**Kick-off: practice shamisen for schools and evening classes**

Teachers want a thin-neck shamisen that pupils can carry on a train and keep in a school cupboard. It is a three-stringed lute with a skinned body, held on the lap and struck with a plectrum. We plan 300 a year.

**Playing**
- Vibrating string length is 780 to 810 mm, so that fingering carries over to other instruments.
- The playing face is 24 to 30 mm wide from the first semitone down to the body, as is customary for the thin-neck type.
- The thick string needs its customary buzz. The pupil must be able to weaken it or turn it off with the fingers.
- The forearm rests on the body's edge and must not touch the free skin.

**Strings and loads**
- Standard strings of 0.85, 0.6 and 0.45 mm pull about 100 N in all at pitch. Beginners overtune, so allow 150 N, shared equally.
- Pupils tune by hand and push with up to 30 N, in any direction, at the tuning end. The pitch must then hold.

**Carrying**
- Taken apart, no piece is longer than 500 mm.
- It goes together and comes apart without tools, with no more than 100 N of hand force, and cannot be assembled the wrong way round.
- Ready to play, it weighs 2.0 kg at most.

**Surroundings**
- Rooms run from 5 to 35 °C and from 30 to 80 % humidity. The skins must not split.
- The top end gets knocked against walls. Damage there must be easy to put right in the classroom.

**Our means**
We are a small instrument workshop with hand joinery, CNC routing, lathes, a mill, a laser cutter, printers, steam bending, sheet forming and a spray booth. Outside suppliers offer casting, moulding, stamping, plating, springs, textiles, leather and standard hardware.

---

**What strings and hands do to a long neck**

At 150 N each string pulls 50 N. The harder case is the hand. A 30 N push at the highest peg acts about 700 mm above the neck's seat in the body, which makes 30 × 0.70 = 21 N m. It can come sideways or fore and aft.

I set the vibrating length at 795 mm. With the pegbox above it and the string anchorage below, the instrument is 1,009 mm long.

**Three lengths of neck**

Each joint needs an overlap, here 86 mm: a 50 mm scarf and an 18 mm tenon at each end of it. With one joint the longer piece would be at least (1,009 + 86) / 2 = 548 mm, over the limit. Two joints give about 410, 345 and 430 mm.

A bolted lap needs a tool, or a thumb screw that lies under the sliding hand, as an outside sleeve does. I choose a dry stepped scarf. Its two tongues part along a face at 2 degrees, and each has a tenon 6 mm thick on its tip. The mortises lean 10 degrees and bear only on their deepest 7 mm. The joint therefore runs freely until it is nearly home, then springs the tenons by 0.05 mm and clamps the tongues together.

The front tenon is 16 mm wide and the back one 14 mm, so a section turned end for end does not enter.

At the lower joint the strings run about 5.7 mm in front of the playing face. At 150 N they try to open it with 150 × 0.0057 = 0.86 N m. I estimate that the wedging holds up to 2.5 N m.

The neck is rosewood, 30 mm deep and 26 to 28 mm wide, flat in front and rounded to 12 mm behind. Twenty-one sunk marks on its left side give the semitones.

**A spike through the body**

The neck could end in a socket in the top wall. Only 16 mm of wall is left under the heel, so 21 N m would need a couple of about 1,300 N. A spike that runs on to the bottom wall has its seats 209 mm apart, and 100 N is enough.

The spike wedges in a 1 in 10 taper at each end, bearing on 5 mm. The upper seat is flat-sided and stops it from turning. The lower one is round, in a brass liner behind a funnel that finds the tip unseen. The heel stands 0.5 mm off its housing, so the tapers still seat when worn.

A symmetrical spike would also enter the frame turned half round. One corner is therefore rounded to 12 mm and the others to 4 mm, and the frame's opening and the heel's socket match. Turned half round, a full corner of the shank overlaps the solid wood by about 1.3 mm, even when pushed over as far as the opening lets it. The 18 × 24 mm shank keeps a section modulus of about 980 mm³, so the sideways push gives 21,000 / 980 = 21 MPa. With four like corners it would be 18 MPa.

The tailpiece hooks over a 12 mm brass sleeve on the spike's tip and bends round the frame's lower edge. The strings thus press the frame onto the tapers, and it needs no fastener.

**Skins that stand damp rooms**

Natural skin moves with humidity and can split. I use 0.35 mm polyester film, cut 0.4 % small and pulled to size. At about 5 GPa that gives 5,000 × 0.004 × 0.35 = 7 N/mm for a pull one way, and about 7 / (1 − 0.38) = 11 N/mm for the pull both ways. A glued margin of 19 mm carries this at 11 / 19 = 0.6 MPa in shear.

The frame's face is 180 × 197 mm and its depth 94 mm. The walls are 12 mm thick at the rim and 19 mm at the middle of the sides. Each mitre has a 5 × 4 mm step that locates it and adds glue face. A clear film 0.2 mm thick protects the front skin from the plectrum.

The bamboo bridge is 10 mm high and stands loose on free skin, about 22 mm inside the lower wall. The strings drop 4.3 mm over the 30 mm behind it, so at pitch they press it down with about 15 N.

**Pegs that hold by taper**

A 50 N string on a 4.6 mm radius pulls with 0.23 N m. Each peg has a 1 in 20 taper in two brass bushes, which keep their size when the wood moves. While the peg turns, friction acts around it, so the wedge force is the push divided by 0.025. At a friction of 0.15 and a mean radius of 4.2 mm, a push of about 9 N is enough. The two right-hand pegs splay 11 degrees apart, leaving about 40 mm between their grips for the hand.

**A buzz that can be turned off**

A ridge carved in the neck would give the buzz, but it could not be adjusted. Instead a brass block slides in a case under the thick string, 9 mm from the nut. The string passes about 0.03 mm over its crest.

A spring pushes the block out with about 4.5 N (0.75 N/mm × 6 mm), and a thumb screw on the back draws it in by 0.5 mm a turn. It can sink 1.05 mm, which frees the string. The neck swells to 56 mm here to give the case wood on both sides.

**Forearm and top end**

The arm cover is a formed polystyrene shell under cloth, tied on by two cords. It stands 4 mm clear of the side's crown, and its edges end over the wooden rim along the side. Near the corners they reach up to 3 mm over free skin, standing about 0.8 mm off it. The head's tail wears a push-on PETG cap with 1.6 mm walls.

**Making 300 a year**

- Wooden pieces are routed from seasoned rosewood. Inside corners keep a cutter's radius, and the tenons have round ends to suit routed mortises. The joints are pared by hand.
- Pegs and the spike's end are turned. Each peg's two seats lie on one taper, so they can be cut in one chucking.
- Bushes, liner and sleeve are turned from brass bar. Nut, buzz case and block are milled.
- The cover's shell is vacuum-formed and has 2.6 degrees of draft. The cap is printed, as this volume does not carry a mould.
- Bought: strings, silk tailpiece, cords, and a DIN 464 M3 × 25 thumb screw.

**Order of assembly**

1. Glue the four walls and set the liner.
2. Stretch and glue the back skin, then the front one, and stick on the film.
3. Glue the spike into the heel and the sleeve onto the spike.
4. Glue the bushes into the head, with the pegs pushed in to line them up while the glue is wet.
5. Glue the head to the upper neck, then nut and buzz case. Add spring, block, screw and cap.
6. Push the spike home in the frame, then add the middle and upper neck.
7. Tie on the arm cover, hook on the tailpiece and wind the strings. Stand the bridge under them to play.

**Check against the brief**

- String length: met, 795 mm (780 to 810).
- Playing face: met, 26 to 28 mm (24 to 30).
- Buzz: adjusting and turning off by finger are met; its sound is to be tested.
- Forearm off the free skin: to be tested. Near the corners the cover's edge has only 0.8 mm to give before it touches. If it does, the edge must be cut back to the rim.
- String pull of 150 N: to be tested. The lower joint's hold is an estimate.
- Push of 30 N: to be tested. Fore and aft it makes 30 × 0.57 = 17 N m at the lower joint, far more than the 2.5 N m that the wedging holds shut. The joint then gives and its tenons carry the load, at an estimated 46 MPa; rosewood breaks at about 100 MPa. With the strings' pull it is 17 + 0.9 = 18 N m. As 0.05 mm of spring holds 2.5 N m, the tenons spring by about 0.05 × 18 / 2.5 = 0.36 mm, and draw the joint shut when the hand lets go. The upper joint gives too, at 30 × 0.31 = 9 N m. The test must show that no tenon breaks and no mortise splits. If one does, the 50 mm scarf must be longer, which eases both.
- Pitch holds: to be tested. The pegs hold by calculation, but the neck joints give under a push, and the strings must be back at pitch once they have sprung shut. Failing that, too, calls for a longer scarf.
- Longest piece: met, about 430 mm (at most 500).
- Hand force: to be tested. I estimate 65 N to seat a neck joint and 40 N to part it. The strings also press the frame onto the spike's tapers, so the force to free it after playing needs a test too. Above 100 N, the tapers must be steeper than 1 in 10.
- No tools: met.
- No wrong way round: met, at the neck joints by unlike tenons and at the body by the spike's rounder corner.
- Mass: not shown yet. It comes to 1.8 kg against 2.0 kg, but most of that is rosewood, whose density can vary by more than a tenth. We must set a density limit for the wood we buy.
- Climate: to be tested, with the tension that the skins lose as the frame gives. The 0.5 mm under the heel makes up for only 0.5 / 10 = 0.05 mm of shrinkage, and the 20 mm spike can lose more across its grain in a dry room. The heel would then land before the tapers seat, so a larger gap must be worked out.
- Knocks: the cap is replaced by hand; its toughness is to be tested.
- Volume: the processes suit 300 a year; not costed.

Some trade-offs remain. The neck joints depend on hand paring. The buzz spring's hole passes through the head's tenon. The nut carries all three strings, where a plain shamisen carries two and lets the thick one lie on the wood.

design.py (build123d, millimetres) builds the pieces and their assembly, and ends with product, the parts list, where each made piece names the folder of its shop programs. Its other words: bodies: what moves as one, the first standing still; joins: how the copies of a body hold; joints: a tree, each at 0 in the pose drawn; holds_by: the pair that keeps a setting, or hand, or load; flexible: thin and springy; stops: copies that meet at the end of a range; followers: pushed along until they touch; springs: their two ends; cables: drawn only; order: each copy with the way it comes from, and how far; show: about six seconds of the product at work; stands: false if it is held, hung or bolted down; set: formed after fitting; comes_out: pulls right out; beside: lies by the product; in_place: wound, tied or threaded where it sits; yearly: how many are made in a year; spec: the ratings, loads, sizes and flows of such a product; turn: leaves its place by turning.

FILE: design.py
from math import cos, radians, sin, sqrt, tan

from build123d import *


# Body: its pieces are built about its centre. The neck's playing face is y = 0.
FACE_W, FACE_H, CORNER_X, CORNER_Z, BULGE = 180, 197, 78, 89, 10
BODY_Y, BODY_Z = 49, 130
BODY_D = 94
WALL, HOLLOW = 12, 3  # thickness at the rim, and dish of the inner faces
STEP_X, STEP_Z, END_FLAT = 72, 87, 82  # the rebate that locks each mitre
HOUSING_W, HOUSING_Z, RECESS_D, RECESS_Z = 28.4, 105.5, 20, 106.5  # seats of the heel and the liner
MARGIN, RIM_R = 19, 2  # the skin is turned down over a rounded rim
SKIN, STRETCH = 0.35, 0.004  # polyester film, cut so much too small and pulled out to size: 7 N/mm
FILM_W, FILM_H, FILM_R, FILM_T, FILM_Z = 56, 122, 4, 0.2, 33
COVER_END, COVER_LIP, COVER_CROWN, COVER_EDGE, COVER_DRAFT = 66, 5, 2, 3, 2.6
SHELL, CLOTH, COVER_GAP = 1.5, 1, 4  # the arm cover bears on the corners, clear of the side
GLUE, SEAT_GLUE, EDGE = 0.1, 0.02, 0.3  # play of a glued joint, and of a bush in its reamed hole; lead-in
PUSH, WEDGE = 0.01, 0.04  # interference of the spike and of a peg, each pushed home in its taper
TAKE_UP = 0.5  # the heel stands so far off its housing, so that the spike's tapers still seat when worn

# Neck, by heights above the spike's tip
HEEL_Z, SWELL_Z, WIDEST_Z, HEAD_Z = BODY_Z + HOUSING_Z + TAKE_UP, 822, 852, 865
LOW_JOINT, HIGH_JOINT = 392, 650  # dry joints, parted for carrying
NECK_TOP_W, NECK_LOW_W, NECK_D, NECK_R, SWELL_W = 26, 28, 30, 12, 56
HEEL_FRONT, HEEL_FOOT, HEEL_Y, HEEL_TIP, HEEL_RISE = 13, (24, 60), 88, (10, 19), 84
LAP_L, LAP_ANGLE = 50, 2  # each is a stepped scarf, with a tenon on the tip of both tongues
TENON_W = {1: 16, -1: 14}  # front and back tongue: unlike, so that no section goes in upside down
TENON_T, TENON_L, TENON_Y, LEAD_L, LEAD_ANGLE = 6, 18, 6.5, 2, 30  # TENON_Y: off the scarf's face; LEAD: the tapered tip
MORTISE_T, MORTISE_L, LEAN = 6.5, 19, 10  # it leans toward the scarf's face, and so wedges the tongues together
LAND, RELIEF, DRAW = 7, 0.2, 0.05  # only its deep end bears, and springs the tenon by DRAW: about 40 N to part
HEAD_TENON, HEAD_TENON_Y = (28, 10, 20), 16
SPIKE, SPIKE_R, SPIKE_Y, SPIKE_IN = (20, 26), 4, 38, 28  # section in the heel, place, length in the heel
KEY_R = 12  # one corner of the spike is rounder, so that it does not enter the frame turned half round
SPIKE_TAPER, TAPER_L, SPIKE_LAND = 1 / 10, 20, 5  # of both its seats; length under the heel; length that bears in each
SEAT_D, SEAT_Z, TIP_D, CONE_L, FUNNEL_D = 12.5, 44, 10, 8, 24  # the spike's round end, and the funnel that finds it
SLEEVE_D, SLEEVE_L, SLEEVE_LEAD, LINER_D, LINER_L = 12, 20, 0.7, 16, 12
NUT_L, NUT_W, NUT_PROUD, NUT_R, NUT_EDGE = 33, 4, 2, 1.5, 1
NUT_H, NOTCHES, NOTCH_R, FALL_R = 6, (1.5, 0.3, 0.3), 0.75, 7  # their floors curve away toward the pegs
BUZZ_R, BUZZ_DEEP, BUZZ_Z = 10, 1, 857  # hollow under the thick string
SCALE = 795  # nut to bridge
MARKS, MARK_D, MARK_DEEP, MARK_Y = 21, 4, 0.5, 11

# Buzz device (azuma sawari): a block in a brass case under the thick string, sprung out and drawn back by a screw
CASE, CASE_WALL, CASE_R, CASE_Z = (7, 10), 0.8, 2.2, 852
CASE_DEEP, BLOCK_H, BLOCK_PLAY, CREST, CREST_R = 8.5, 8, 0.06, 0.55, 10  # CREST: over the face, as set
SCREW_D, SCREW_PITCH, SCREW_L, TAPPED, SCREW_HOLE = 3, 0.5, 25, 5.5, 3.4
KNOB, COLLAR, COLLAR_SUNK, KNURLS = (12, 2.5), (6, 5), 1.5, 34  # across, high: a DIN 464 thumb screw
SPRING_D, SPRING_WIRE, SPRING_COILS, SPRING_L, SPRING_FREE, SPRING_BORE = 4.6, 0.5, 12, 16, 22, 5

# Head, from its joint with the neck. Its crown and its back curve about one axis.
BOX_W, SLOT_W, SLOT_Z = 39, 22, (4, 84)
SLOT_R, FLARE_R = 3.2, 5.5  # inside corners
CROWN_R, CAMBER_R, CROWN_Z = 135, 60, 18
BACK_R = 107
FLARE_Z, SHOULDER, TAIL = 82, (30, 90), (34, 99)  # half width, height
TAIL_ANGLE, TAIL_R = 66, 46
GROOVE_W, GROOVE_L, GROOVE_DROP, GROOVE_ANGLE = 2, 6, 1.5, 20  # clear the strings on their way down into the pegbox
GUARD_T, GUARD_LIP, GUARD_L = 1.6, 6, 24
GUARD_PLAY, GUARD_PINCH = 0.3, 0.3  # a side: clear of crown and back, sprung across the tail's width

# Pegs and bushes, along the peg from the middle of the pegbox
PEGS = [(20.5, 70, 7), (16.5, 45, 184), (12.5, 18.5, -4)]  # y, z, splay from +x
PEG_D, PEG_TAPER, STRING_HOLE = 8.4, 1 / 20, 1.5  # the taper wedges in both bushes and holds the tuning
PEG_TIP, PEG_NECK, PEG_END, PEG_DOME, PEG_TURN = -20.5, 28, 130, 2, 30
GRIP_Z, GRIP_D, GRIP_END_D, GRIP_FLATS = 44, 18.5, 31, 0.86  # as turned, and the share left across the flats
BUSH_Z, FLANGE_T, FLANGE_RIM, FLANGE_R = 18.5, 2.5, 1.5, 1.2
BUSH_D, BUSH_L, SPOT = {1: 12, -1: 10}, 6.5, 3.5  # grip's side, tip's side; a spot face is SPOT wider

# Strings, thickest first, and what they stand on
STRINGS, NUT_PITCH, TAIL_PITCH = (0.85, 0.6, 0.45), 9.5, 12
WINDINGS = [(-9.5, -1.5, 5), (-0.5, -6.5, 8), (7, -5, 4)]  # from x, to x, turns
BRAID_D, KNOT_D, KNOT_Z, EYE_D, EYE_Z = 6, 11, 36, 7, 12
BRIDGE_L, BRIDGE_W, BRIDGE_H, BRIDGE_TOP, BRIDGE_FOOT = 64, 7, 10, 32, 3
BRIDGE_CREST, BRIDGE_ANGLE, BRIDGE_NOTCH = 1.5, 30, 0.5  # the crest stands over the middle of the foot
BRIDGE_AT = 40, 130, 0  # laid aside; to play, it stands on the skin SCALE below the nut

# Cords of the arm cover, as x, y and height off the wall
CORD_D, ON_COVER, BOW_KNOT, END_KNOT = 2, SKIN + SHELL + CLOTH, (-36, 54, 8), (-16, 46, 3)
HEEL_LOOP = [(-78, 36, ON_COVER), (-65, 35, ON_COVER), (-40, 30, 1), (-14, 20, 0.6), (0, 20, 0.6), (14, 20, 0.6), (16, 30),
             (15.2, 45), (16, 60), (14, 70), (0, 72), (-14, 71), BOW_KNOT, (-66, 58, 7), (-81, 60, ON_COVER)]
SPIKE_LOOP = [(-78, 30, ON_COVER), (-65, 30, ON_COVER), (-35, 30, 1), (0, 31, 1.5), (5, 33, 1.5), (7, 38, 1.5), (5, 43, 1),
              (0, 45, 1), END_KNOT, (-65, 48, ON_COVER), (-78, 48, ON_COVER)]
LOOSE_CORDS = [(1, CORD_D, [BOW_KNOT, (-46, 50, 22), (-58, 50, 21), (-57, 50, 13), (-47, 51, 14), (-38, 53, 9)]),
               (1, CORD_D, [BOW_KNOT, (-27, 50, 11), (-19, 48, 7), (-25, 47, 2), (-34, 52, 6)]),
               (1, CORD_D, [BOW_KNOT, (-48, 46, 5), (-62, 44, 9)]),
               (1, 3 * CORD_D, [(-39, 54, 8), (-33, 54, 8)]),
               (-1, CORD_D, [END_KNOT, (-15, 47, 10), (-16, 47, 17)]),
               (-1, 3 * CORD_D, [(-15, 47, 15), (-17, 47, 19)])]


def arc_radius(half_chord, rise):
    return (half_chord**2 + rise**2) / (2 * rise)


def neck_width(z):
    return NECK_LOW_W + (NECK_TOP_W - NECK_LOW_W) * max(z - LOW_JOINT, 0) / (SWELL_Z - LOW_JOINT)


def peg_radius(z):
    return (PEG_D + PEG_TAPER * z) / 2


def seat_radius(z):
    return (SEAT_D + SPIKE_TAPER * (z - SLEEVE_L)) / 2


def spike_size(z, play=0):
    return [size + play - SPIKE_TAPER * (HEEL_Z - z) for size in SPIKE]


def lap_place(seam, way):
    """The middle of the scarf under a seam of the playing face, for a section that ends upward (1) or downward (-1)."""
    return Pos(0, NECK_D / 2, seam - LAP_L / 2) * Rot(X=LAP_ANGLE + 90 - 90 * way)


def buzz_axis(y):
    return [-NUT_PITCH, y, CASE_Z]


def peg_place(y, z, splay):
    """A peg's place on the head: its grip points along z."""
    return Pos(0, y, z) * Rot(Y=90 - splay)


def marks(low, high):
    """Where the position marks between two heights lie on the left side of a neck section."""
    return [(-neck_width(z) / 2, MARK_Y, z - low) for z in MARK_Z if low < z < high]


SIDE_R = arc_radius(CORNER_Z, FACE_W / 2 - CORNER_X)
END_R = arc_radius(CORNER_X, FACE_H / 2 - CORNER_Z)
COVER_R = arc_radius(CORNER_Z, FACE_W / 2 - COVER_LIP - COVER_END)
COVER_AXIS = FACE_W / 2 - COVER_LIP - COVER_R
MITRE = CORNER_Z - CORNER_X
SKIN_Y = BODY_Y - BODY_D / 2 - SKIN
NUT_Z = HEAD_Z - NUT_W  # its lower edge, where the strings leave it
MARK_Z = [NUT_Z - SCALE * (1 - 2 ** (-n / 12)) for n in range(1, MARKS + 1)]
CROWN = (0, sqrt((CROWN_R - CAMBER_R + sqrt(CAMBER_R**2 - (BOX_W / 2 + 1) ** 2)) ** 2 - CROWN_Z**2), CROWN_Z)  # leaves the foot flat
TAIL_END = Pos(CROWN) * Rot(X=90 - TAIL_ANGLE) * Pos(0, 0, CROWN_R)  # y along the tail, z out of its crown
KNOT_Y = SKIN_Y - KNOT_D / 2
FLAT_SLOPE = GRIP_FLATS * (GRIP_END_D - GRIP_D) / 2 / (PEG_END - PEG_DOME - GRIP_Z)
FLAT = Plane((GRIP_FLATS * GRIP_D / 2, 0, GRIP_Z), x_dir=(0, 1, 0), z_dir=(1, 0, -FLAT_SLOPE)).location
PEG_SHANK = [(peg_radius(PEG_TIP) - EDGE, PEG_TIP), *[(peg_radius(z), z) for z in (PEG_TIP + EDGE, PEG_NECK)]]
TIP_R = (TIP_D - GLUE) / 2
SPIKE_END = [(TIP_R - EDGE, 0), (TIP_R, EDGE), (TIP_R, SLEEVE_L), *[(seat_radius(z), z) for z in (SLEEVE_L, SEAT_Z)],
             (seat_radius(SEAT_Z) + CONE_L, SEAT_Z + CONE_L)]
LINER_Z = BODY_Z - RECESS_Z
LINER_BORE = [*[(seat_radius(LINER_Z - z), z) for z in (FLANGE_T, FLANGE_T - SPIKE_LAND)], (LINER_D / 2 - EDGE, -LINER_L)]
FUNNEL_Z = FACE_H / 2 - WALL + HOLLOW - 1  # its mouth, just off the bottom wall's inner face
TIP_END = TENON_L + 4  # a section's blank reaches so far above its upper seam
LAP_END = LAP_L + TIP_END  # and so far under its lower one
LEANING = Pos(0, -TENON_Y, LAP_L / 2) * Rot(X=-LEAN)  # a tenon's root, along the mortise that takes it
BUZZ = Pos(-NUT_PITCH, 0, CASE_Z) * Rot(X=90)  # z out of the playing face
BLOCK = [size - 2 * CASE_WALL - BLOCK_PLAY for size in CASE]
BLOCK_Y = BLOCK_H - CREST
SINK = CASE_DEEP - BLOCK_Y  # the block's way down to the floor of its pocket
RISE = BLOCK_Y + SCREW_L + COLLAR_SUNK - NECK_D + SCREW_PITCH  # and up until it is off its screw
BASE = Align.CENTER, Align.CENTER, Align.MIN


def barrel(half, radius, bulge, out=0, depth=BODY_D):
    """All that lies behind a wall's face toward +x. The face is arched both ways, and moved out by `out`."""
    axis, over = half - radius, arc_radius(BODY_D / 2, bulge)
    rim = half + bulge - over + sqrt((over + out) ** 2 - depth**2 / 4)
    with BuildPart() as part:
        with BuildSketch():
            with BuildLine():
                ThreePointArc((rim, -depth / 2), (half + bulge + out, 0), (rim, depth / 2))
                Polyline((rim, depth / 2), (axis, depth / 2), (axis, -depth / 2), (rim, -depth / 2))
            make_face()
        revolve(axis=Axis((axis, 0, 0), (0, 1, 0)))
    return part.part.rotate(Axis((axis, 0, 0), (0, 1, 0)), 180)


def between_ends(shape, out):
    end = barrel(FACE_H / 2, END_R, BULGE, out, BODY_D + 16)
    return shape & Rot(Y=90) * end & Rot(Y=-90) * end


def drum(out=0):
    """The body as if solid, with its front rim rounded."""
    side = barrel(FACE_W / 2, SIDE_R, BULGE, out, BODY_D + 2 * out)
    with BuildPart() as part:
        add(between_ends(side & Rot(Y=180) * side, out))
        fillet(part.faces().sort_by(Axis.Y)[0].edges(), RIM_R + out)
    return part.part


def wall(half, radius, joint):
    """A dished wall toward +x, between the outline of its joint and the mirror image."""
    with BuildPart() as part:
        with BuildSketch(Plane.XZ):
            Polygon(*[(x, -z) for x, z in joint], *joint[::-1], align=None)
        extrude(amount=BODY_D, both=True)
        add(barrel(half, radius, BULGE), mode=Mode.INTERSECT)
        add(barrel(half - WALL, radius - WALL, HOLLOW, depth=BODY_D + 2), mode=Mode.SUBTRACT)
    return part.part


def rims(part):
    """The two edges of a wall that the skins are pulled over."""
    return part.edges().filter_by(lambda e: e.length > 1.5 * BODY_D).sort_by_distance((0, 0, 0))[-2:]


def make_side():
    with BuildPart() as part:
        add(wall(FACE_W / 2, SIDE_R, [(STEP_X, STEP_Z), (STEP_Z - MITRE, STEP_Z), (FACE_W, FACE_W + MITRE)]))
        fillet(rims(part), RIM_R)
    return part.part


def end_wall():
    joint = [(END_FLAT, STEP_X), (STEP_Z, STEP_X), (STEP_Z, STEP_Z - MITRE), (FACE_H, FACE_H - MITRE)]
    return Rot(Y=-90) * wall(FACE_H / 2, END_R, joint)


def spike_block(low, high, play=0):
    """The spike without its round end, tapered between two heights and plain beyond them; with play, the room for it."""
    corner = Axis((0, 0, 0), (1, 1, 0))
    with BuildPart() as part:
        for z in (low, high):
            with BuildSketch(Plane.XY.offset(z)) as section:
                Rectangle(*spike_size(z, play))
                fillet(section.vertices().sort_by(corner)[:-1], SPIKE_R)
                fillet(section.vertices().sort_by(corner)[-1], KEY_R)
        loft()
        bottom, *_, top = part.faces().sort_by(Axis.Z)
        extrude(top, SPIKE_IN + bool(play))
        extrude(bottom, low)
    return part.part


def make_top_wall():
    with BuildPart() as part:
        add(end_wall())
        with Locations((0, 0, HOUSING_Z)):  # housing for the heel
            Box(HOUSING_W, BODY_D, BULGE, align=BASE, mode=Mode.SUBTRACT)
        mouth = BODY_Z + HOUSING_Z  # tapered, and the spike wedges in it
        add(Pos(0, SPIKE_Y - BODY_Y, -BODY_Z) * spike_block(mouth - SPIKE_LAND, mouth, -PUSH), mode=Mode.SUBTRACT)
        fillet(rims(part), RIM_R)
    return part.part


def make_bottom_wall():
    with BuildPart() as part:
        add(end_wall())
        with Locations((0, SPIKE_Y - BODY_Y, RECESS_Z)):  # seat of the liner
            Cylinder(LINER_D / 2, FACE_H, mode=Mode.SUBTRACT)
            Cylinder(RECESS_D / 2, BULGE, align=BASE, mode=Mode.SUBTRACT)
        with Locations((0, SPIKE_Y - BODY_Y, FUNNEL_Z)):
            Cone(FUNNEL_D / 2, 0, FUNNEL_D / 2, align=BASE, mode=Mode.SUBTRACT)
        fillet(rims(part), RIM_R)
    return part.part


def make_skin():
    with BuildPart() as part:
        add(drum(SKIN))
        split(bisect_by=Plane.XZ.offset(BODY_D / 2 - MARGIN))
        add(drum(), mode=Mode.SUBTRACT)
    return part.part


def make_plectrum_guard():
    with BuildPart() as part:
        with BuildSketch():
            RectangleRounded(FILM_W, FILM_H, FILM_R)
        extrude(amount=FILM_T)
    return part.part


def cover_block(out):
    """The room inside the arm cover, toward +x, made larger by `out`."""
    crown, lip, axis = FACE_W / 2 + BULGE + COVER_GAP + out, BODY_D / 2 + SKIN / 2 + out, Axis((FACE_W / 2 - SIDE_R, 0, 0), (0, 1, 0))
    crease, root = crown - COVER_CROWN, COVER_END - 20
    flare = (crease - root) * tan(radians(COVER_DRAFT))
    with BuildPart() as part:
        with BuildSketch():
            with BuildLine():
                ThreePointArc((crease, -lip), (crown, 0), (crease, lip))
                Polyline((crease, lip), (root, lip + flare), (root, -lip - flare), (crease, -lip))
            make_face()
        revolve(axis=axis, revolution_arc=60)
        add(between_ends(part.part.rotate(axis, -30), SKIN + out), mode=Mode.REPLACE)
        split(bisect_by=Plane.YZ.offset(COVER_END - 15))
        fillet(part.edges().filter_by_position(Axis.X, COVER_END - 10, FACE_W), COVER_EDGE + out)
    return part.part


def cover(inner, outer):
    with BuildPart() as part:
        add(cover_block(outer))
        add(cover_block(inner), mode=Mode.SUBTRACT)
        split(bisect_by=Plane.YZ.offset(COVER_END))
        with Locations((COVER_AXIS, 0, 0)):
            Cylinder(COVER_R, 2 * BODY_D, rotation=(90, 0, 0), mode=Mode.SUBTRACT)
    return part.part


def make_cover_shell():
    return cover(0, SHELL)


def make_cover_cloth():
    return cover(SHELL, SHELL + CLOTH)


def head_tenon(z, play=0):
    """It reaches down from height z; with play, the mortise for it, which is 1 deeper."""
    with BuildPart() as part:
        with BuildSketch(Plane.XY.offset(z)), Locations((0, HEAD_TENON_Y)):
            SlotOverall(HEAD_TENON[0] + play, HEAD_TENON[1] + play)
        extrude(amount=-HEAD_TENON[2] - bool(play))
    return part.part


def tenon(wide):
    with BuildPart() as part:
        with BuildSketch(Plane.XY.offset(LAP_L / 2)), Locations((0, -TENON_Y)):
            SlotOverall(wide, TENON_T)
        extrude(amount=TENON_L - LEAD_L)
        extrude(part.faces().sort_by(Axis.Z)[-1], LEAD_L, taper=LEAD_ANGLE)
        with BuildSketch(LEANING), Locations((0, -DRAW)):  # its wedge face
            SlotOverall(wide, MORTISE_T)
        extrude(amount=LAP_L, both=True, mode=Mode.INTERSECT)
    return part.part


def scarf(seam, way):
    """All that a section loses at a joint. It keeps a tongue with its tenon, and has a mortise in its shoulder."""
    with BuildPart() as part:
        with BuildSketch(Plane.YZ):
            Polygon((0, -LAP_L / 2), (NECK_D, -LAP_L / 2), (NECK_D, LAP_L), (-NECK_D, LAP_L), (-NECK_D, LAP_L / 2), (0, LAP_L / 2), align=None)
        extrude(amount=NECK_D, both=True)
        add(tenon(TENON_W[way]), mode=Mode.SUBTRACT)
        for play, depth in ((2 * RELIEF, MORTISE_L - LAND), (0, MORTISE_L)):
            with BuildSketch(Rot(X=180) * LEANING):
                SlotOverall(TENON_W[-way] + play, MORTISE_T + play)
            extrude(amount=depth, both=True)
    return lap_place(seam, way) * part.part


def dots(low, high):
    return [Solid.make_cylinder(MARK_D / 2, 1 + MARK_DEEP, Plane((x - 1, y, z), z_dir=(1, 0, 0))) for x, y, z in marks(low, high)]


def heel_curve():
    return Edge.make_tangent_arc((NECK_D, HEEL_RISE), (0, -1), (HEEL_Y, HEEL_TIP[1]))


def make_lower_neck():
    seam = LOW_JOINT - HEEL_Z
    top = seam + TIP_END
    with BuildPart() as part:
        with BuildSketch(Plane.YZ):
            with BuildLine():
                add(heel_curve())
                Polyline((HEEL_Y, HEEL_TIP[1]), (HEEL_Y, -NECK_R), (0, -NECK_R), (0, top), (NECK_D, top), (NECK_D, HEEL_RISE))
            make_face()
        extrude(amount=NECK_LOW_W / 2, both=True)
        fillet([e for e in part.edges() if e.center().X and e.center().Y > 1 and HEEL_TIP[1] < e.center().Z < top - 1], NECK_R)
        with BuildSketch(Plane.YZ):  # the underside slopes up, clear of the skins
            Polygon((0, HEEL_FRONT), (0, -NECK_R), (HEEL_Y, -NECK_R), (HEEL_Y, HEEL_TIP[0]), (HEEL_FOOT[1], 0), (HEEL_FOOT[0], 0), align=None)
        extrude(amount=NECK_LOW_W, both=True, mode=Mode.SUBTRACT)
        add(Pos(0, SPIKE_Y, -HEEL_Z) * spike_block(HEEL_Z - TAPER_L, HEEL_Z, GLUE), mode=Mode.SUBTRACT)
        add([scarf(seam, 1), *dots(HEEL_Z, LOW_JOINT)], mode=Mode.SUBTRACT)
    return part.part


def make_middle_neck():
    seam = HIGH_JOINT - LOW_JOINT
    edge = [(neck_width(LOW_JOINT + z) / 2, z) for z in (-LAP_END, 0, seam + TIP_END)]
    with BuildPart() as part:
        with BuildSketch(Plane.XZ):
            Polygon(*edge, *[(-x, z) for x, z in edge[::-1]], align=None)
        extrude(amount=-NECK_D)
        fillet([e for e in part.edges().group_by(Axis.Y)[-1] if e.length > NECK_D], NECK_R)
        add([scarf(seam, 1), scarf(0, -1), *dots(LOW_JOINT, HIGH_JOINT)], mode=Mode.SUBTRACT)
    return part.part

def make_upper_neck():
    swell, widest, top = (z - HIGH_JOINT for z in (SWELL_Z, WIDEST_Z, HEAD_Z))
    with BuildPart() as part:
        with BuildSketch(Plane.XZ):
            with BuildLine():
                Polyline((0, -LAP_END), (neck_width(HIGH_JOINT - LAP_END) / 2, -LAP_END), (NECK_TOP_W / 2, swell))
                TangentArc((SWELL_W / 2, widest), (NECK_TOP_W / 2, swell), tangent=(0, -1))
                Polyline((SWELL_W / 2, widest), (SWELL_W / 2, top), (0, top))
                mirror(about=Plane.YZ)
            make_face()
        extrude(amount=-NECK_D)
        fillet([e for e in part.edges().group_by(Axis.Y)[-1] if 0 < e.center().Z < top - 1], NECK_R)
        with BuildSketch(Plane.XZ):  # facets from the swelling to the pegbox
            Polygon((SWELL_W / 2, widest), (SWELL_W, widest), (SWELL_W, top), (BOX_W / 2, top), align=None)
            mirror(about=Plane.YZ)
        extrude(amount=-NECK_D, mode=Mode.SUBTRACT)
        with BuildSketch(Plane.XZ), Locations((0, top)):  # seat of the nut
            RectangleRounded(NUT_L + GLUE, 2 * NUT_W + GLUE, NUT_R)
        extrude(amount=NUT_PROUD - NUT_H, mode=Mode.SUBTRACT)
        with BuildSketch(Plane.XY.offset(BUZZ_Z - HIGH_JOINT)):
            with Locations((-NUT_PITCH - SWELL_W / 2, BUZZ_DEEP - BUZZ_R)):
                SlotCenterToCenter(SWELL_W, 2 * BUZZ_R)
            split(bisect_by=Plane.XZ.offset(BUZZ_R - BUZZ_DEEP))
        revolve(axis=Axis((0, BUZZ_DEEP - BUZZ_R, BUZZ_Z - HIGH_JOINT), (1, 0, 0)), mode=Mode.SUBTRACT)
        with BuildSketch(Pos(0, 0, -HIGH_JOINT) * BUZZ):  # pocket of the buzz case
            RectangleRounded(CASE[0] + GLUE, CASE[1] + GLUE, CASE_R)
        extrude(amount=-CASE_DEEP, mode=Mode.SUBTRACT)
        with Locations(Pos(0, 0, -HIGH_JOINT) * BUZZ):  # for its spring and screw
            CounterBoreHole(SCREW_HOLE / 2, SPRING_BORE / 2, BLOCK_Y + SPRING_L, NECK_D)
            with Locations((0, 0, -NECK_D)):
                Cylinder(COLLAR[0] / 2 + RELIEF, 2 * COLLAR_SUNK, mode=Mode.SUBTRACT)
        add([scarf(0, -1), head_tenon(top, GLUE), *dots(HIGH_JOINT, HEAD_Z)], mode=Mode.SUBTRACT)
    return part.part


def make_spike():
    with BuildPart() as part:
        add(spike_block(HEEL_Z - TAPER_L, HEEL_Z))
        with BuildSketch(Plane.XZ):
            Polygon((0, 0), *SPIKE_END, (SPIKE_END[-1][0], HEEL_Z + SPIKE_IN), (0, HEEL_Z + SPIKE_IN), align=None)
        revolve(axis=Axis.Z, mode=Mode.INTERSECT)
    return part.part


def crescent(out):
    """All that lies past the crescent end of the head's tail, with that end moved out by `out`."""
    with BuildPart() as part:
        with BuildSketch(TAIL_END * Pos(0, 0, -2 * NECK_D)):
            Rectangle(3 * TAIL_R, 2 * TAIL_R)
            with Locations((0, -TAIL_R)):
                Circle(TAIL_R + out, mode=Mode.SUBTRACT)
        extrude(amount=3 * NECK_D)
    return part.part


def head_block(out=0, wide=0):
    """The head without its openings, made larger by `wide` at its sides and by `out` elsewhere."""
    plan = [(BOX_W / 2, 0), (BOX_W / 2, FLARE_Z), SHOULDER, TAIL, (TAIL[0], CROWN_R + 10)]
    with BuildPart() as part:
        with BuildSketch(Plane.XZ) as sketch:
            Polygon(*[(x + wide, z) for x, z in plan], *[(-x - wide, z) for x, z in plan[::-1]], align=None)
            fillet([v for v in sketch.vertices() if v.Y == FLARE_Z], FLARE_R)
        extrude(amount=-0.75 * CROWN_R)
        with BuildSketch(Plane.XY.offset(CROWN_Z)), Locations((0, CROWN[1] + CROWN_R - CAMBER_R)):
            Circle(CAMBER_R + out)
        revolve(axis=Axis(CROWN, (1, 0, 0)), mode=Mode.INTERSECT)
        with Locations(CROWN):
            Cylinder(BACK_R - out, CROWN_R, rotation=(0, 90, 0), mode=Mode.SUBTRACT)
        add(crescent(out), mode=Mode.SUBTRACT)
    return part.part


def make_head():
    with BuildPart() as part:
        add(head_block())
        with BuildSketch(Plane.XZ), Locations((0, sum(SLOT_Z) / 2)):
            RectangleRounded(SLOT_W, SLOT_Z[1] - SLOT_Z[0], SLOT_R)
        extrude(amount=-CROWN_R, mode=Mode.SUBTRACT)
        with BuildSketch(Pos(0, GROOVE_DROP, 0) * Rot(X=-GROOVE_ANGLE)), Locations((0, -GROOVE_W)), GridLocations(NUT_PITCH, 0, 3, 1):
            SlotOverall(2 * GROOVE_W, GROOVE_W, rotation=90)
        extrude(amount=GROOVE_L, both=True, mode=Mode.SUBTRACT)
        add(head_tenon(0))
        with Locations(Pos(0, 0, -HEAD_Z) * BUZZ):  # the buzz spring passes through the tenon
            Hole(SPRING_BORE / 2 + GLUE, NECK_D)
        for peg in PEGS:
            for way, d in BUSH_D.items():
                cheek = peg_place(*peg) * Rot(X=90 - 90 * way)
                with Locations(cheek):
                    Cylinder(d / 2, BOX_W, align=BASE, mode=Mode.SUBTRACT)
                with Locations(cheek * Pos(0, 0, BUSH_Z)):  # spot face, square to the splayed peg
                    Cylinder((d + SPOT) / 2, 2 * FLANGE_T, align=BASE, mode=Mode.SUBTRACT)
    return part.part


def make_head_guard():
    """A springy cap, drawn as printed, narrower than the tail that it grips; built about the middle of the tail's end."""
    head = TAIL_END.inverse()
    with BuildPart() as part:
        add(head * head_block(GUARD_T + GUARD_PLAY, GUARD_T - GUARD_PINCH))
        add(head * crescent(-GUARD_LIP), mode=Mode.INTERSECT)
        add(head * head_block(GUARD_PLAY, -GUARD_PINCH), mode=Mode.SUBTRACT)
        split(bisect_by=Plane.XZ.offset(GUARD_L), keep=Keep.BOTTOM)
    return part.part


def make_nut():
    """The strings leave its notches at the edge toward the bridge; the thick one lies lowest, just over the buzz block."""
    with BuildPart() as part:
        with BuildSketch():
            RectangleRounded(NUT_L, NUT_W, NUT_R)
        extrude(amount=NUT_H)
        fillet(part.edges().group_by(Axis.Z)[-1], NUT_EDGE)
        for n, depth in enumerate(NOTCHES):
            centre = (n - 1) * NUT_PITCH, -NUT_W / 2, NUT_H - depth - FALL_R
            with BuildSketch(Pos(centre) * Rot(X=90)), Locations((0, FALL_R + NUT_W / 2)):
                SlotOverall(NUT_W, 2 * NOTCH_R, rotation=90)
            revolve(axis=Axis(centre, (-1, 0, 0)), revolution_arc=45, mode=Mode.SUBTRACT)
    return part.part


def make_buzz_case():
    with BuildPart() as part:
        with BuildSketch():
            RectangleRounded(*CASE, CASE_R)
            offset(amount=-CASE_WALL, mode=Mode.SUBTRACT)
        extrude(amount=-CASE_DEEP)
    return part.part


def make_buzz_block():
    """The open thick string grazes its crest."""
    with BuildPart() as part:
        with BuildSketch():
            RectangleRounded(*BLOCK, CASE_R - CASE_WALL)
        extrude(amount=BLOCK_H)
        with Locations((0, 0, BLOCK_H - CREST_R)):
            Cylinder(CREST_R, CASE[0], rotation=(0, 90, 0), mode=Mode.INTERSECT)
        Cylinder(SCREW_D / 2, TAPPED, align=BASE, mode=Mode.SUBTRACT)  # M3
        Cylinder((SCREW_D - SCREW_PITCH) / 2, TAPPED + 1.5 * SCREW_PITCH, align=BASE, mode=Mode.SUBTRACT)
    return part.part


def make_buzz_spring():
    with BuildPart() as part:
        Cylinder(SPRING_D / 2, SPRING_L, align=BASE)
        Cylinder(SPRING_D / 2 - SPRING_WIRE, SPRING_L, align=BASE, mode=Mode.SUBTRACT)
    return part.part


def make_buzz_screw():
    with BuildPart() as part:
        with BuildSketch(Plane.XY.offset(COLLAR[1])):
            Circle(KNOB[0] / 2)
            with PolarLocations(KNOB[0] / 2, KNURLS):
                Rectangle(2 * EDGE, 2 * EDGE, rotation=45, mode=Mode.SUBTRACT)
        extrude(amount=KNOB[1])
        Cylinder(COLLAR[0] / 2, COLLAR[1], align=BASE)
        with Locations((0, 0, -SCREW_L)):
            Cylinder(SCREW_D / 2, SCREW_L, align=BASE)
    return part.part


def peg_neck():
    return Edge.make_tangent_arc((peg_radius(PEG_NECK), PEG_NECK), (PEG_TAPER / 2, 1), (GRIP_D / 2, GRIP_Z))


def make_peg():
    shoulder = PEG_END - PEG_DOME
    with BuildPart() as part:
        with BuildSketch(Plane.XZ):
            with BuildLine():
                Polyline((0, PEG_END), (0, PEG_TIP), *PEG_SHANK)
                add(peg_neck())
                Line((GRIP_D / 2, GRIP_Z), (GRIP_END_D / 2, shoulder))
                TangentArc((0, PEG_END), (GRIP_END_D / 2, shoulder), tangent=(1, 0))
            make_face()
        revolve(axis=Axis.Z)
        with PolarLocations(0, 6), Locations(FLAT):
            Box(GRIP_END_D, 2 * PEG_END, GRIP_D, align=BASE, mode=Mode.SUBTRACT)
        Cylinder(STRING_HOLE / 2, 2 * PEG_D, rotation=(90, 0, 0), mode=Mode.SUBTRACT)
    return part.part


def bush(d, bore):
    """A flanged bush: the flange stands on z = 0, the body points down. bore: radius and z, from the flange's face to the far end."""
    rim, body = d / 2 + FLANGE_RIM, (d - SEAT_GLUE) / 2
    with BuildPart() as part:
        with BuildSketch(Plane.XZ) as section:
            Polygon(*bore, (body, bore[-1][1]), (body, 0), (rim, 0), (rim, FLANGE_T), align=None)
            fillet(section.vertices().group_by(Axis.Y)[-1].sort_by(Axis.X)[-1], FLANGE_R)
        revolve(axis=Axis.Z)
    return part.part


def peg_bore(way):
    return [(peg_radius(way * (BUSH_Z + z)) - WEDGE / 2, z) for z in (FLANGE_T, -BUSH_L)]


def make_large_bush():
    return bush(BUSH_D[1], peg_bore(1))


def make_small_bush():
    return bush(BUSH_D[-1], peg_bore(-1))


def make_liner():
    return bush(LINER_D, LINER_BORE)


def make_sleeve():
    with BuildPart() as part:
        Cylinder(SLEEVE_D / 2, SLEEVE_L, align=BASE)
        chamfer(part.edges().sort_by(Axis.Z)[0], SLEEVE_LEAD)
        Cylinder(TIP_D / 2, SLEEVE_L, align=BASE, mode=Mode.SUBTRACT)
    return part.part


def make_bridge():
    half, top = BRIDGE_L / 2, BRIDGE_TOP / 2
    with BuildPart() as part:
        with BuildSketch():
            with BuildLine():
                Polyline((top / 2, 0), (half, 0), (half, BRIDGE_FOOT), (top + BRIDGE_H - BRIDGE_FOOT, BRIDGE_FOOT))
                RadiusArc((top + BRIDGE_H - BRIDGE_FOOT, BRIDGE_FOOT), (top, BRIDGE_H), BRIDGE_H - BRIDGE_FOOT)
                Line((top, BRIDGE_H), (0, BRIDGE_H))
                TangentArc((0, BRIDGE_FOOT), (top / 2, 0), tangent=(1, 0))
                mirror(about=Plane.YZ)
            make_face()
            with Locations((0, BRIDGE_H)), GridLocations(TAIL_PITCH, 0, 3, 1):
                Circle(BRIDGE_NOTCH, mode=Mode.SUBTRACT)
        extrude(amount=BRIDGE_W / 2, both=True)
        with BuildSketch(Plane.YZ):
            foot = BRIDGE_CREST / 2 + BRIDGE_H * tan(radians(BRIDGE_ANGLE))
            Polygon((0, -foot), (BRIDGE_H, -BRIDGE_CREST / 2), (BRIDGE_H, BRIDGE_CREST / 2), (0, foot), align=None)
        extrude(amount=BRIDGE_L, both=True, mode=Mode.INTERSECT)
    return part.part


def cord(d, *points):
    with BuildPart() as part:
        with BuildLine():
            path = Spline(*points)
        with BuildSketch(Plane(path @ 0, z_dir=path % 0)):
            Circle(d / 2)
        sweep()
    return part.part


def make_tailpiece():
    """Braided silk: an eye for the spike's tip, and three loops, each ending in the knot of a string."""
    with BuildPart() as part:
        with Locations((0, SPIKE_Y, EYE_Z)):
            Torus(SLEEVE_D / 2 + EYE_D / 2 - 0.2, EYE_D / 2)
        for x in (-TAIL_PITCH, 0, TAIL_PITCH):
            with Locations((x, KNOT_Y, KNOT_Z)):
                Sphere(KNOT_D / 2)
            for side in (-1, 1):
                wide = x + side * (BRAID_D / 2 + 0.2)
                eye = Vector(0, -SLEEVE_D / 2 - EYE_D / 2).rotate(Axis.Z, 4 * wide) + (0, SPIKE_Y, EYE_Z)
                add(cord(BRAID_D, eye, (0.7 * wide, 11, EYE_Z - 3), (0.95 * wide, SKIN_Y - 3, 21), (x + side * 1.5, KNOT_Y + 1, KNOT_Z - 1)))
    return part.part


def on_wall(way, x, y, lift=0):
    """Where a cord lies on the top wall (way 1) or the bottom wall (-1), or so far off it."""
    over = arc_radius(BODY_D / 2, BULGE)
    radius = END_R + BULGE - over + sqrt(over**2 - (y - BODY_Y) ** 2) + CORD_D / 2 + lift
    return x, y, BODY_Z + way * (FACE_H / 2 - END_R + sqrt(radius**2 - x**2))


def make_upper_cord():
    """From the arm cover round the heel and back."""
    return cord(CORD_D, *[on_wall(1, *p) for p in HEEL_LOOP])


def make_lower_cord():
    """From the arm cover round the spike and back."""
    return cord(CORD_D, *[on_wall(-1, *p) for p in SPIKE_LOOP])


def string(n):
    """From its knot over the nut to its peg, round that, and into the cross hole."""
    d, peg, (start, end, turns) = STRINGS[n], HEAD * peg_place(*PEGS[n]), WINDINGS[n]
    way, tail, x = 1 if PEGS[n][2] < 90 else -1, (n - 1) * TAIL_PITCH, (n - 1) * NUT_PITCH
    coil = []
    for k in range(4 * turns + 1):
        z = way * (start + (end - start) * k / 4 / turns)
        at = peg * Rot(Z=-90 - way * 90 * k) * Pos(peg_radius(z) + d / 2, 0, z)
        coil.append((at.position, -way * at.y_axis.direction))
    rest = Vector(x, NOTCHES[n] - NUT_PROUD - d / 2, NUT_Z)
    fall = (coil[0][0] - rest).normalized()
    leave = rest + (FALL_R + d / 2) * Vector(0, 1 - fall.Z, fall.Y)
    lead = (coil[0][0] - leave).normalized()
    points = [((tail + 1, KNOT_Y - KNOT_D / 2, KNOT_Z - KNOT_D), UP), ((tail, KNOT_Y, KNOT_Z), UP), (rest, UP),
              (leave, lead), (coil[0][0], lead), *coil[1:]]
    through = [["frame", list(at), list(along)] for at, along in points]
    return {"d": d, "finish": "#e3cf4a plastic", "through": [*through, [f"peg {n + 1}", list(peg.position), BACK]]}


def loose_cord(way, d, points):
    """A loop, knot or end of a cover cord."""
    path = Spline(*[on_wall(way, *p) for p in points])
    return {"d": d, "finish": PURPLE, "through": [["frame", list(path @ (k / 8)), list(path % (k / 8))] for k in range(9)]}


BODY, HEAD, TURNED = Pos(0, BODY_Y, BODY_Z), Pos(0, 0, HEAD_Z), Rot(Y=180)

if __name__ == "__main__":
    side, skin, peg, large, small = make_side(), make_skin(), make_peg(), make_large_bush(), make_small_bush()
    assembly = Compound(children=[
        BODY * side,  # Side-1
        BODY * TURNED * side,  # Side-2
        BODY * make_top_wall(),  # Top wall-1
        BODY * TURNED * make_bottom_wall(),  # Bottom wall-1
        Pos(0, SPIKE_Y, LINER_Z) * TURNED * make_liner(),  # Liner-1
        BODY * skin,  # Skin-1
        BODY * Rot(Z=180) * skin,  # Skin-2
        Pos(0, SKIN_Y, BODY_Z + FILM_Z) * Rot(X=90) * make_plectrum_guard(),  # Plectrum guard-1
        BODY * TURNED * make_cover_shell(),  # Cover shell-1
        BODY * TURNED * make_cover_cloth(),  # Cover cloth-1
        Pos(0, SPIKE_Y, 0) * make_spike(),  # Spike-1
        Pos(0, SPIKE_Y, 0) * make_sleeve(),  # Sleeve-1
        Pos(0, 0, HEEL_Z) * make_lower_neck(),  # Lower neck-1
        Pos(0, 0, LOW_JOINT) * make_middle_neck(),  # Middle neck-1
        Pos(0, 0, HIGH_JOINT) * make_upper_neck(),  # Upper neck-1
        Pos(0, NUT_H - NUT_PROUD, NUT_Z + NUT_W / 2) * Rot(X=90) * make_nut(),  # Nut-1
        BUZZ * make_buzz_case(),  # Buzz case-1
        BUZZ * Pos(0, 0, -BLOCK_Y) * make_buzz_block(),  # Buzz block-1
        BUZZ * Pos(0, 0, -BLOCK_Y - SPRING_L) * make_buzz_spring(),  # Buzz spring-1
        BUZZ * Pos(0, 0, COLLAR_SUNK - NECK_D) * TURNED * make_buzz_screw(),  # Buzz screw-1
        HEAD * make_head(),  # Head-1
        HEAD * TAIL_END * make_head_guard(),  # Head guard-1
        *[HEAD * peg_place(*p) * Pos(0, 0, BUSH_Z) * large for p in PEGS],  # Large bush
        *[HEAD * peg_place(*p) * TURNED * Pos(0, 0, BUSH_Z) * small for p in PEGS],  # Small bush
        *[HEAD * peg_place(*p) * Rot(Z=PEG_TURN) * peg for p in PEGS],  # Peg
        Location() * make_upper_cord(),  # Upper cord-1
        Location() * make_lower_cord(),  # Lower cord-1
        Location() * make_tailpiece(),  # Tailpiece-1
        Pos(BRIDGE_AT) * Rot(X=90) * make_bridge(),  # Bridge-1
    ])

KARIN, PURPLE = {"material": "rosewood", "finish": "#5e1e10 rosewood"}, "#2e0b63 fabric"
BRASS = {"material": "brass C360", "finish": "brass"}
PEG_AXES = [list(peg_place(*p).z_axis.direction) for p in PEGS]
TAIL_WAY = [0, sin(radians(TAIL_ANGLE)), cos(radians(TAIL_ANGLE))]
UP, DOWN, FRONT, BACK, LEFT = [0, 0, 1], [0, 0, -1], [0, -1, 0], [0, 1, 0], [-1, 0, 0]
WALLS = ["Side-1", "Side-2", "Top wall-1", "Bottom wall-1"]

product = {
    "name": "Shamisen",
    "yearly": 300,
    "pieces": {
        "Side": {"folder": "side", **KARIN},
        "Top wall": {"folder": "top_wall", **KARIN},
        "Bottom wall": {"folder": "bottom_wall", **KARIN},
        "Spike": {"folder": "spike", **KARIN},
        "Lower neck": {"folder": "lower_neck", **KARIN},
        "Middle neck": {"folder": "middle_neck", **KARIN},
        "Upper neck": {"folder": "upper_neck", **KARIN},
        "Head": {"folder": "head", **KARIN},
        "Peg": {"folder": "peg", "material": "rosewood", "finish": "black paint"},
        "Large bush": {"folder": "large_bush", **BRASS, "finish": "copper"},
        "Small bush": {"folder": "small_bush", **BRASS, "finish": "copper"},
        "Liner": {"folder": "liner", **BRASS},
        "Sleeve": {"folder": "sleeve", **BRASS},
        "Nut": {"folder": "nut", **BRASS},
        "Buzz case": {"folder": "buzz_case", **BRASS},
        "Buzz block": {"folder": "buzz_block", **BRASS, "finish": "blackened brass"},
        "Buzz spring": {"folder": "buzz_spring", "material": "spring steel", "finish": "steel"},
        "Buzz screw": {"bought": "knurled thumb screw DIN 464 M3 x 25", "material": "stainless steel 303", "finish": "stainless steel", "grams": 4.5,
                       "threads": [{"male": True, "d": SCREW_D, "pitch": SCREW_PITCH, "from": [0, 0, 0], "to": [0, 0, -SCREW_L]}]},
        "Skin": {"folder": "skin", "material": "PET", "finish": "#f0eee8 plastic", "set": True},  # stretched on the frame while its glue sets
        "Plectrum guard": {"folder": "plectrum_guard", "material": "PET", "finish": "clear"},
        "Cover shell": {"folder": "cover_shell", "material": "HIPS", "finish": "#2e0b63 plastic"},
        "Cover cloth": {"folder": "cover_cloth", "material": "fabric", "finish": PURPLE},
        "Head guard": {"folder": "head_guard", "material": "PETG", "finish": "black plastic", "flexible": True},
        "Bridge": {"folder": "bridge", "material": "bamboo", "finish": "bamboo"},
        "Upper cord": {"bought": "braided cord 2 mm", "material": "fabric", "finish": PURPLE, "grams": 1},
        "Lower cord": {"bought": "braided cord 2 mm, short", "material": "fabric", "finish": PURPLE, "grams": 1},
        "Tailpiece": {"bought": "tailpiece (neo) of braided silk cord, three loops", "material": "fabric", "finish": PURPLE, "grams": 8},
    },
    "bodies": {"frame": ["Side-1"], "buzz block": ["Buzz block-1"], "buzz screw": ["Buzz screw-1"], **{f"peg {n}": [f"Peg-{n}"] for n in (1, 2, 3)}},

    "joins": [
        *[[side, end, "glue"] for side in WALLS[:2] for end in WALLS[2:]],
        *[[skin, wall, "glue"] for skin in ("Skin-1", "Skin-2") for wall in WALLS],
        ["Liner-1", "Bottom wall-1", "glue"],
        ["Plectrum guard-1", "Skin-1", "glue"],
        ["Cover cloth-1", "Cover shell-1", "glue"],
        *[[f"{end} cord-1", "Cover cloth-1", "sew"] for end in ("Upper", "Lower")],
        ["Upper cord-1", "Lower neck-1", "tie"],
        ["Lower cord-1", "Sleeve-1", "tie"],
        ["Spike-1", "Lower neck-1", "glue"],
        ["Sleeve-1", "Spike-1", "glue"],
        ["Spike-1", "Top wall-1", "press"],  # a taper that a hand pushes home, as its other seat comes home in the liner
        *[["Middle neck-1", f"{end} neck-1", "press"] for end in ("Lower", "Upper")],  # wedged scarfs, parted by thumb
        ["Head-1", "Upper neck-1", "glue"],
        ["Nut-1", "Upper neck-1", "glue"],
        ["Buzz case-1", "Upper neck-1", "glue"],
        ["Head guard-1", "Head-1", "clamp"],
        *[[f"{size} bush-{n}", "Head-1", "glue"] for size in ("Large", "Small") for n in (1, 2, 3)],
        ["Tailpiece-1", "Sleeve-1", "tie"],  # its eye is hooked over the tip, and the strings keep it there
    ],
    "joints": [
        *[{"name": f"tune {n}", "type": "turn-slide", "on": "frame", "moves": f"peg {n}", "at": [0, y, HEAD_Z + z], "axis": axis,
           "range": {"slide": [0, 45], "turn": [-360 * turns, 360 * turns]},  # no stop: all of its winding, off or on
           "comes_out": True, "holds_by": [f"Peg-{n}", f"Large bush-{n}"]}  # and the small bush
          for n, (y, z, _), axis, (*_, turns) in zip((1, 2, 3), PEGS, PEG_AXES, WINDINGS)],
        {"name": "buzz", "type": "slide", "on": "frame", "moves": "buzz block", "at": buzz_axis(0), "axis": BACK, "range": [-RISE, SINK]},
        {"name": "set buzz", "type": "screw", "on": "buzz block", "moves": "buzz screw", "at": buzz_axis(BLOCK_Y), "axis": FRONT, "pitch": SCREW_PITCH,
         "range": [360 * way / SCREW_PITCH for way in (-RISE, SINK)], "comes_out": True, "holds_by": ["Buzz screw-1", "Upper neck-1"]}],
    "followers": [{"joint": "buzz", "between": ["Buzz screw-1", "Upper neck-1"], "toward": -1}],
    "stops": [{"joint": "buzz", "at": SINK, "between": ["Buzz block-1", "Upper neck-1"]}],
    "springs": [{"copy": "Buzz spring-1", "from": ["frame", buzz_axis(BLOCK_Y + SPRING_L)], "to": ["buzz block", buzz_axis(BLOCK_Y)]}],
    "cables": [*map(string, range(3)), *[loose_cord(*c) for c in LOOSE_CORDS]],  # bow and ends are one with the cover's cords
    "order": [
        {"put": ["Side-1"]},
        {"put": ["Top wall-1", "Bottom wall-1"], "from": LEFT, "travel": 30},
        {"put": ["Side-2"], "from": LEFT, "travel": 30},
        {"put": ["Liner-1"], "from": DOWN, "travel": 20},
        {"put": ["Skin-2"], "from": BACK, "travel": 30},
        {"put": ["Skin-1"], "from": FRONT, "travel": 30},
        {"put": ["Plectrum guard-1"], "from": FRONT, "travel": 10},
        {"group": "foot", "steps": [
            {"put": ["Lower neck-1"]},
            {"put": ["Spike-1"], "from": DOWN, "travel": 40},
            {"put": ["Sleeve-1"], "from": DOWN, "travel": 30}]},
        {"put": ["@foot"], "from": UP, "travel": 250},
        {"put": ["Middle neck-1"], "from": UP, "travel": 100},
        {"group": "top", "steps": [
            {"put": ["Head-1"]},
            *[{"put": [f"Large bush-{n}"], "from": axis, "travel": 20} for n, axis in enumerate(PEG_AXES, 1)],
            *[{"put": [f"Small bush-{n}"], "from": [-v for v in axis], "travel": 20} for n, axis in enumerate(PEG_AXES, 1)],
            *[{"put": [f"Peg-{n}"], "from": axis, "travel": 50} for n, axis in enumerate(PEG_AXES, 1)],  # each lines up its bushes in the wet glue
            {"put": ["Upper neck-1"], "from": DOWN, "travel": 30},
            {"put": ["Nut-1", "Buzz case-1"], "from": FRONT, "travel": 15},
            {"put": ["Buzz spring-1"], "from": FRONT, "travel": 30},
            {"put": ["Buzz block-1"], "from": FRONT, "travel": 15},
            {"put": ["Buzz screw-1"], "from": BACK, "travel": 30},
            {"put": ["Head guard-1"], "turn": {"at": [0, CROWN[1], HEAD_Z + CROWN_Z], "axis": LEFT, "angle": 15}, "from": TAIL_WAY, "travel": 10}]},
        {"put": ["@top"], "from": UP, "travel": 100},
        {"group": "cover", "steps": [{"put": ["Cover shell-1"]}, {"put": ["Cover cloth-1"], "from": LEFT, "travel": 50}]},
        {"put": ["@cover"], "from": LEFT, "travel": 50},
        {"put": ["Upper cord-1", "Lower cord-1"], "in_place": "tied"},
        {"put": ["Tailpiece-1"], "from": DOWN, "travel": 50},
        {"put": ["Bridge-1"], "from": UP, "travel": 20},
    ],
    "show": [*[{"move": {f"tune {n}.{what}": to}, "seconds": seconds} for n, way in ((1, -1), (2, 1), (3, -1))
               for what, to, seconds in (("slide", 1.5, 0.2), ("turn", 240 * way, 1.2), ("slide", 0, 0.2))],
             *[{"move": {"set buzz": to}, "seconds": 0.7} for to in (540, 0)]],
    "stands": False,  # held on the lap
    "beside": ["Bridge-1"],
    "spec": {"size": [None, None, 1009], "grams": 1800, "loads": [
        {"on": "Head-1", "newtons": 100, "way": DOWN, "at": [0, -NUT_PROUD, HEAD_Z]},  # the pull of three strings
        {"on": "Head-1", "newtons": 30, "way": LEFT, "at": [0, PEGS[0][0], HEAD_Z + PEGS[0][1]]},  # a peg pushed home
        *[{"joint": f"tune {n}.turn", "newton_metres": 0.2} for n in (1, 2, 3)]]},
}
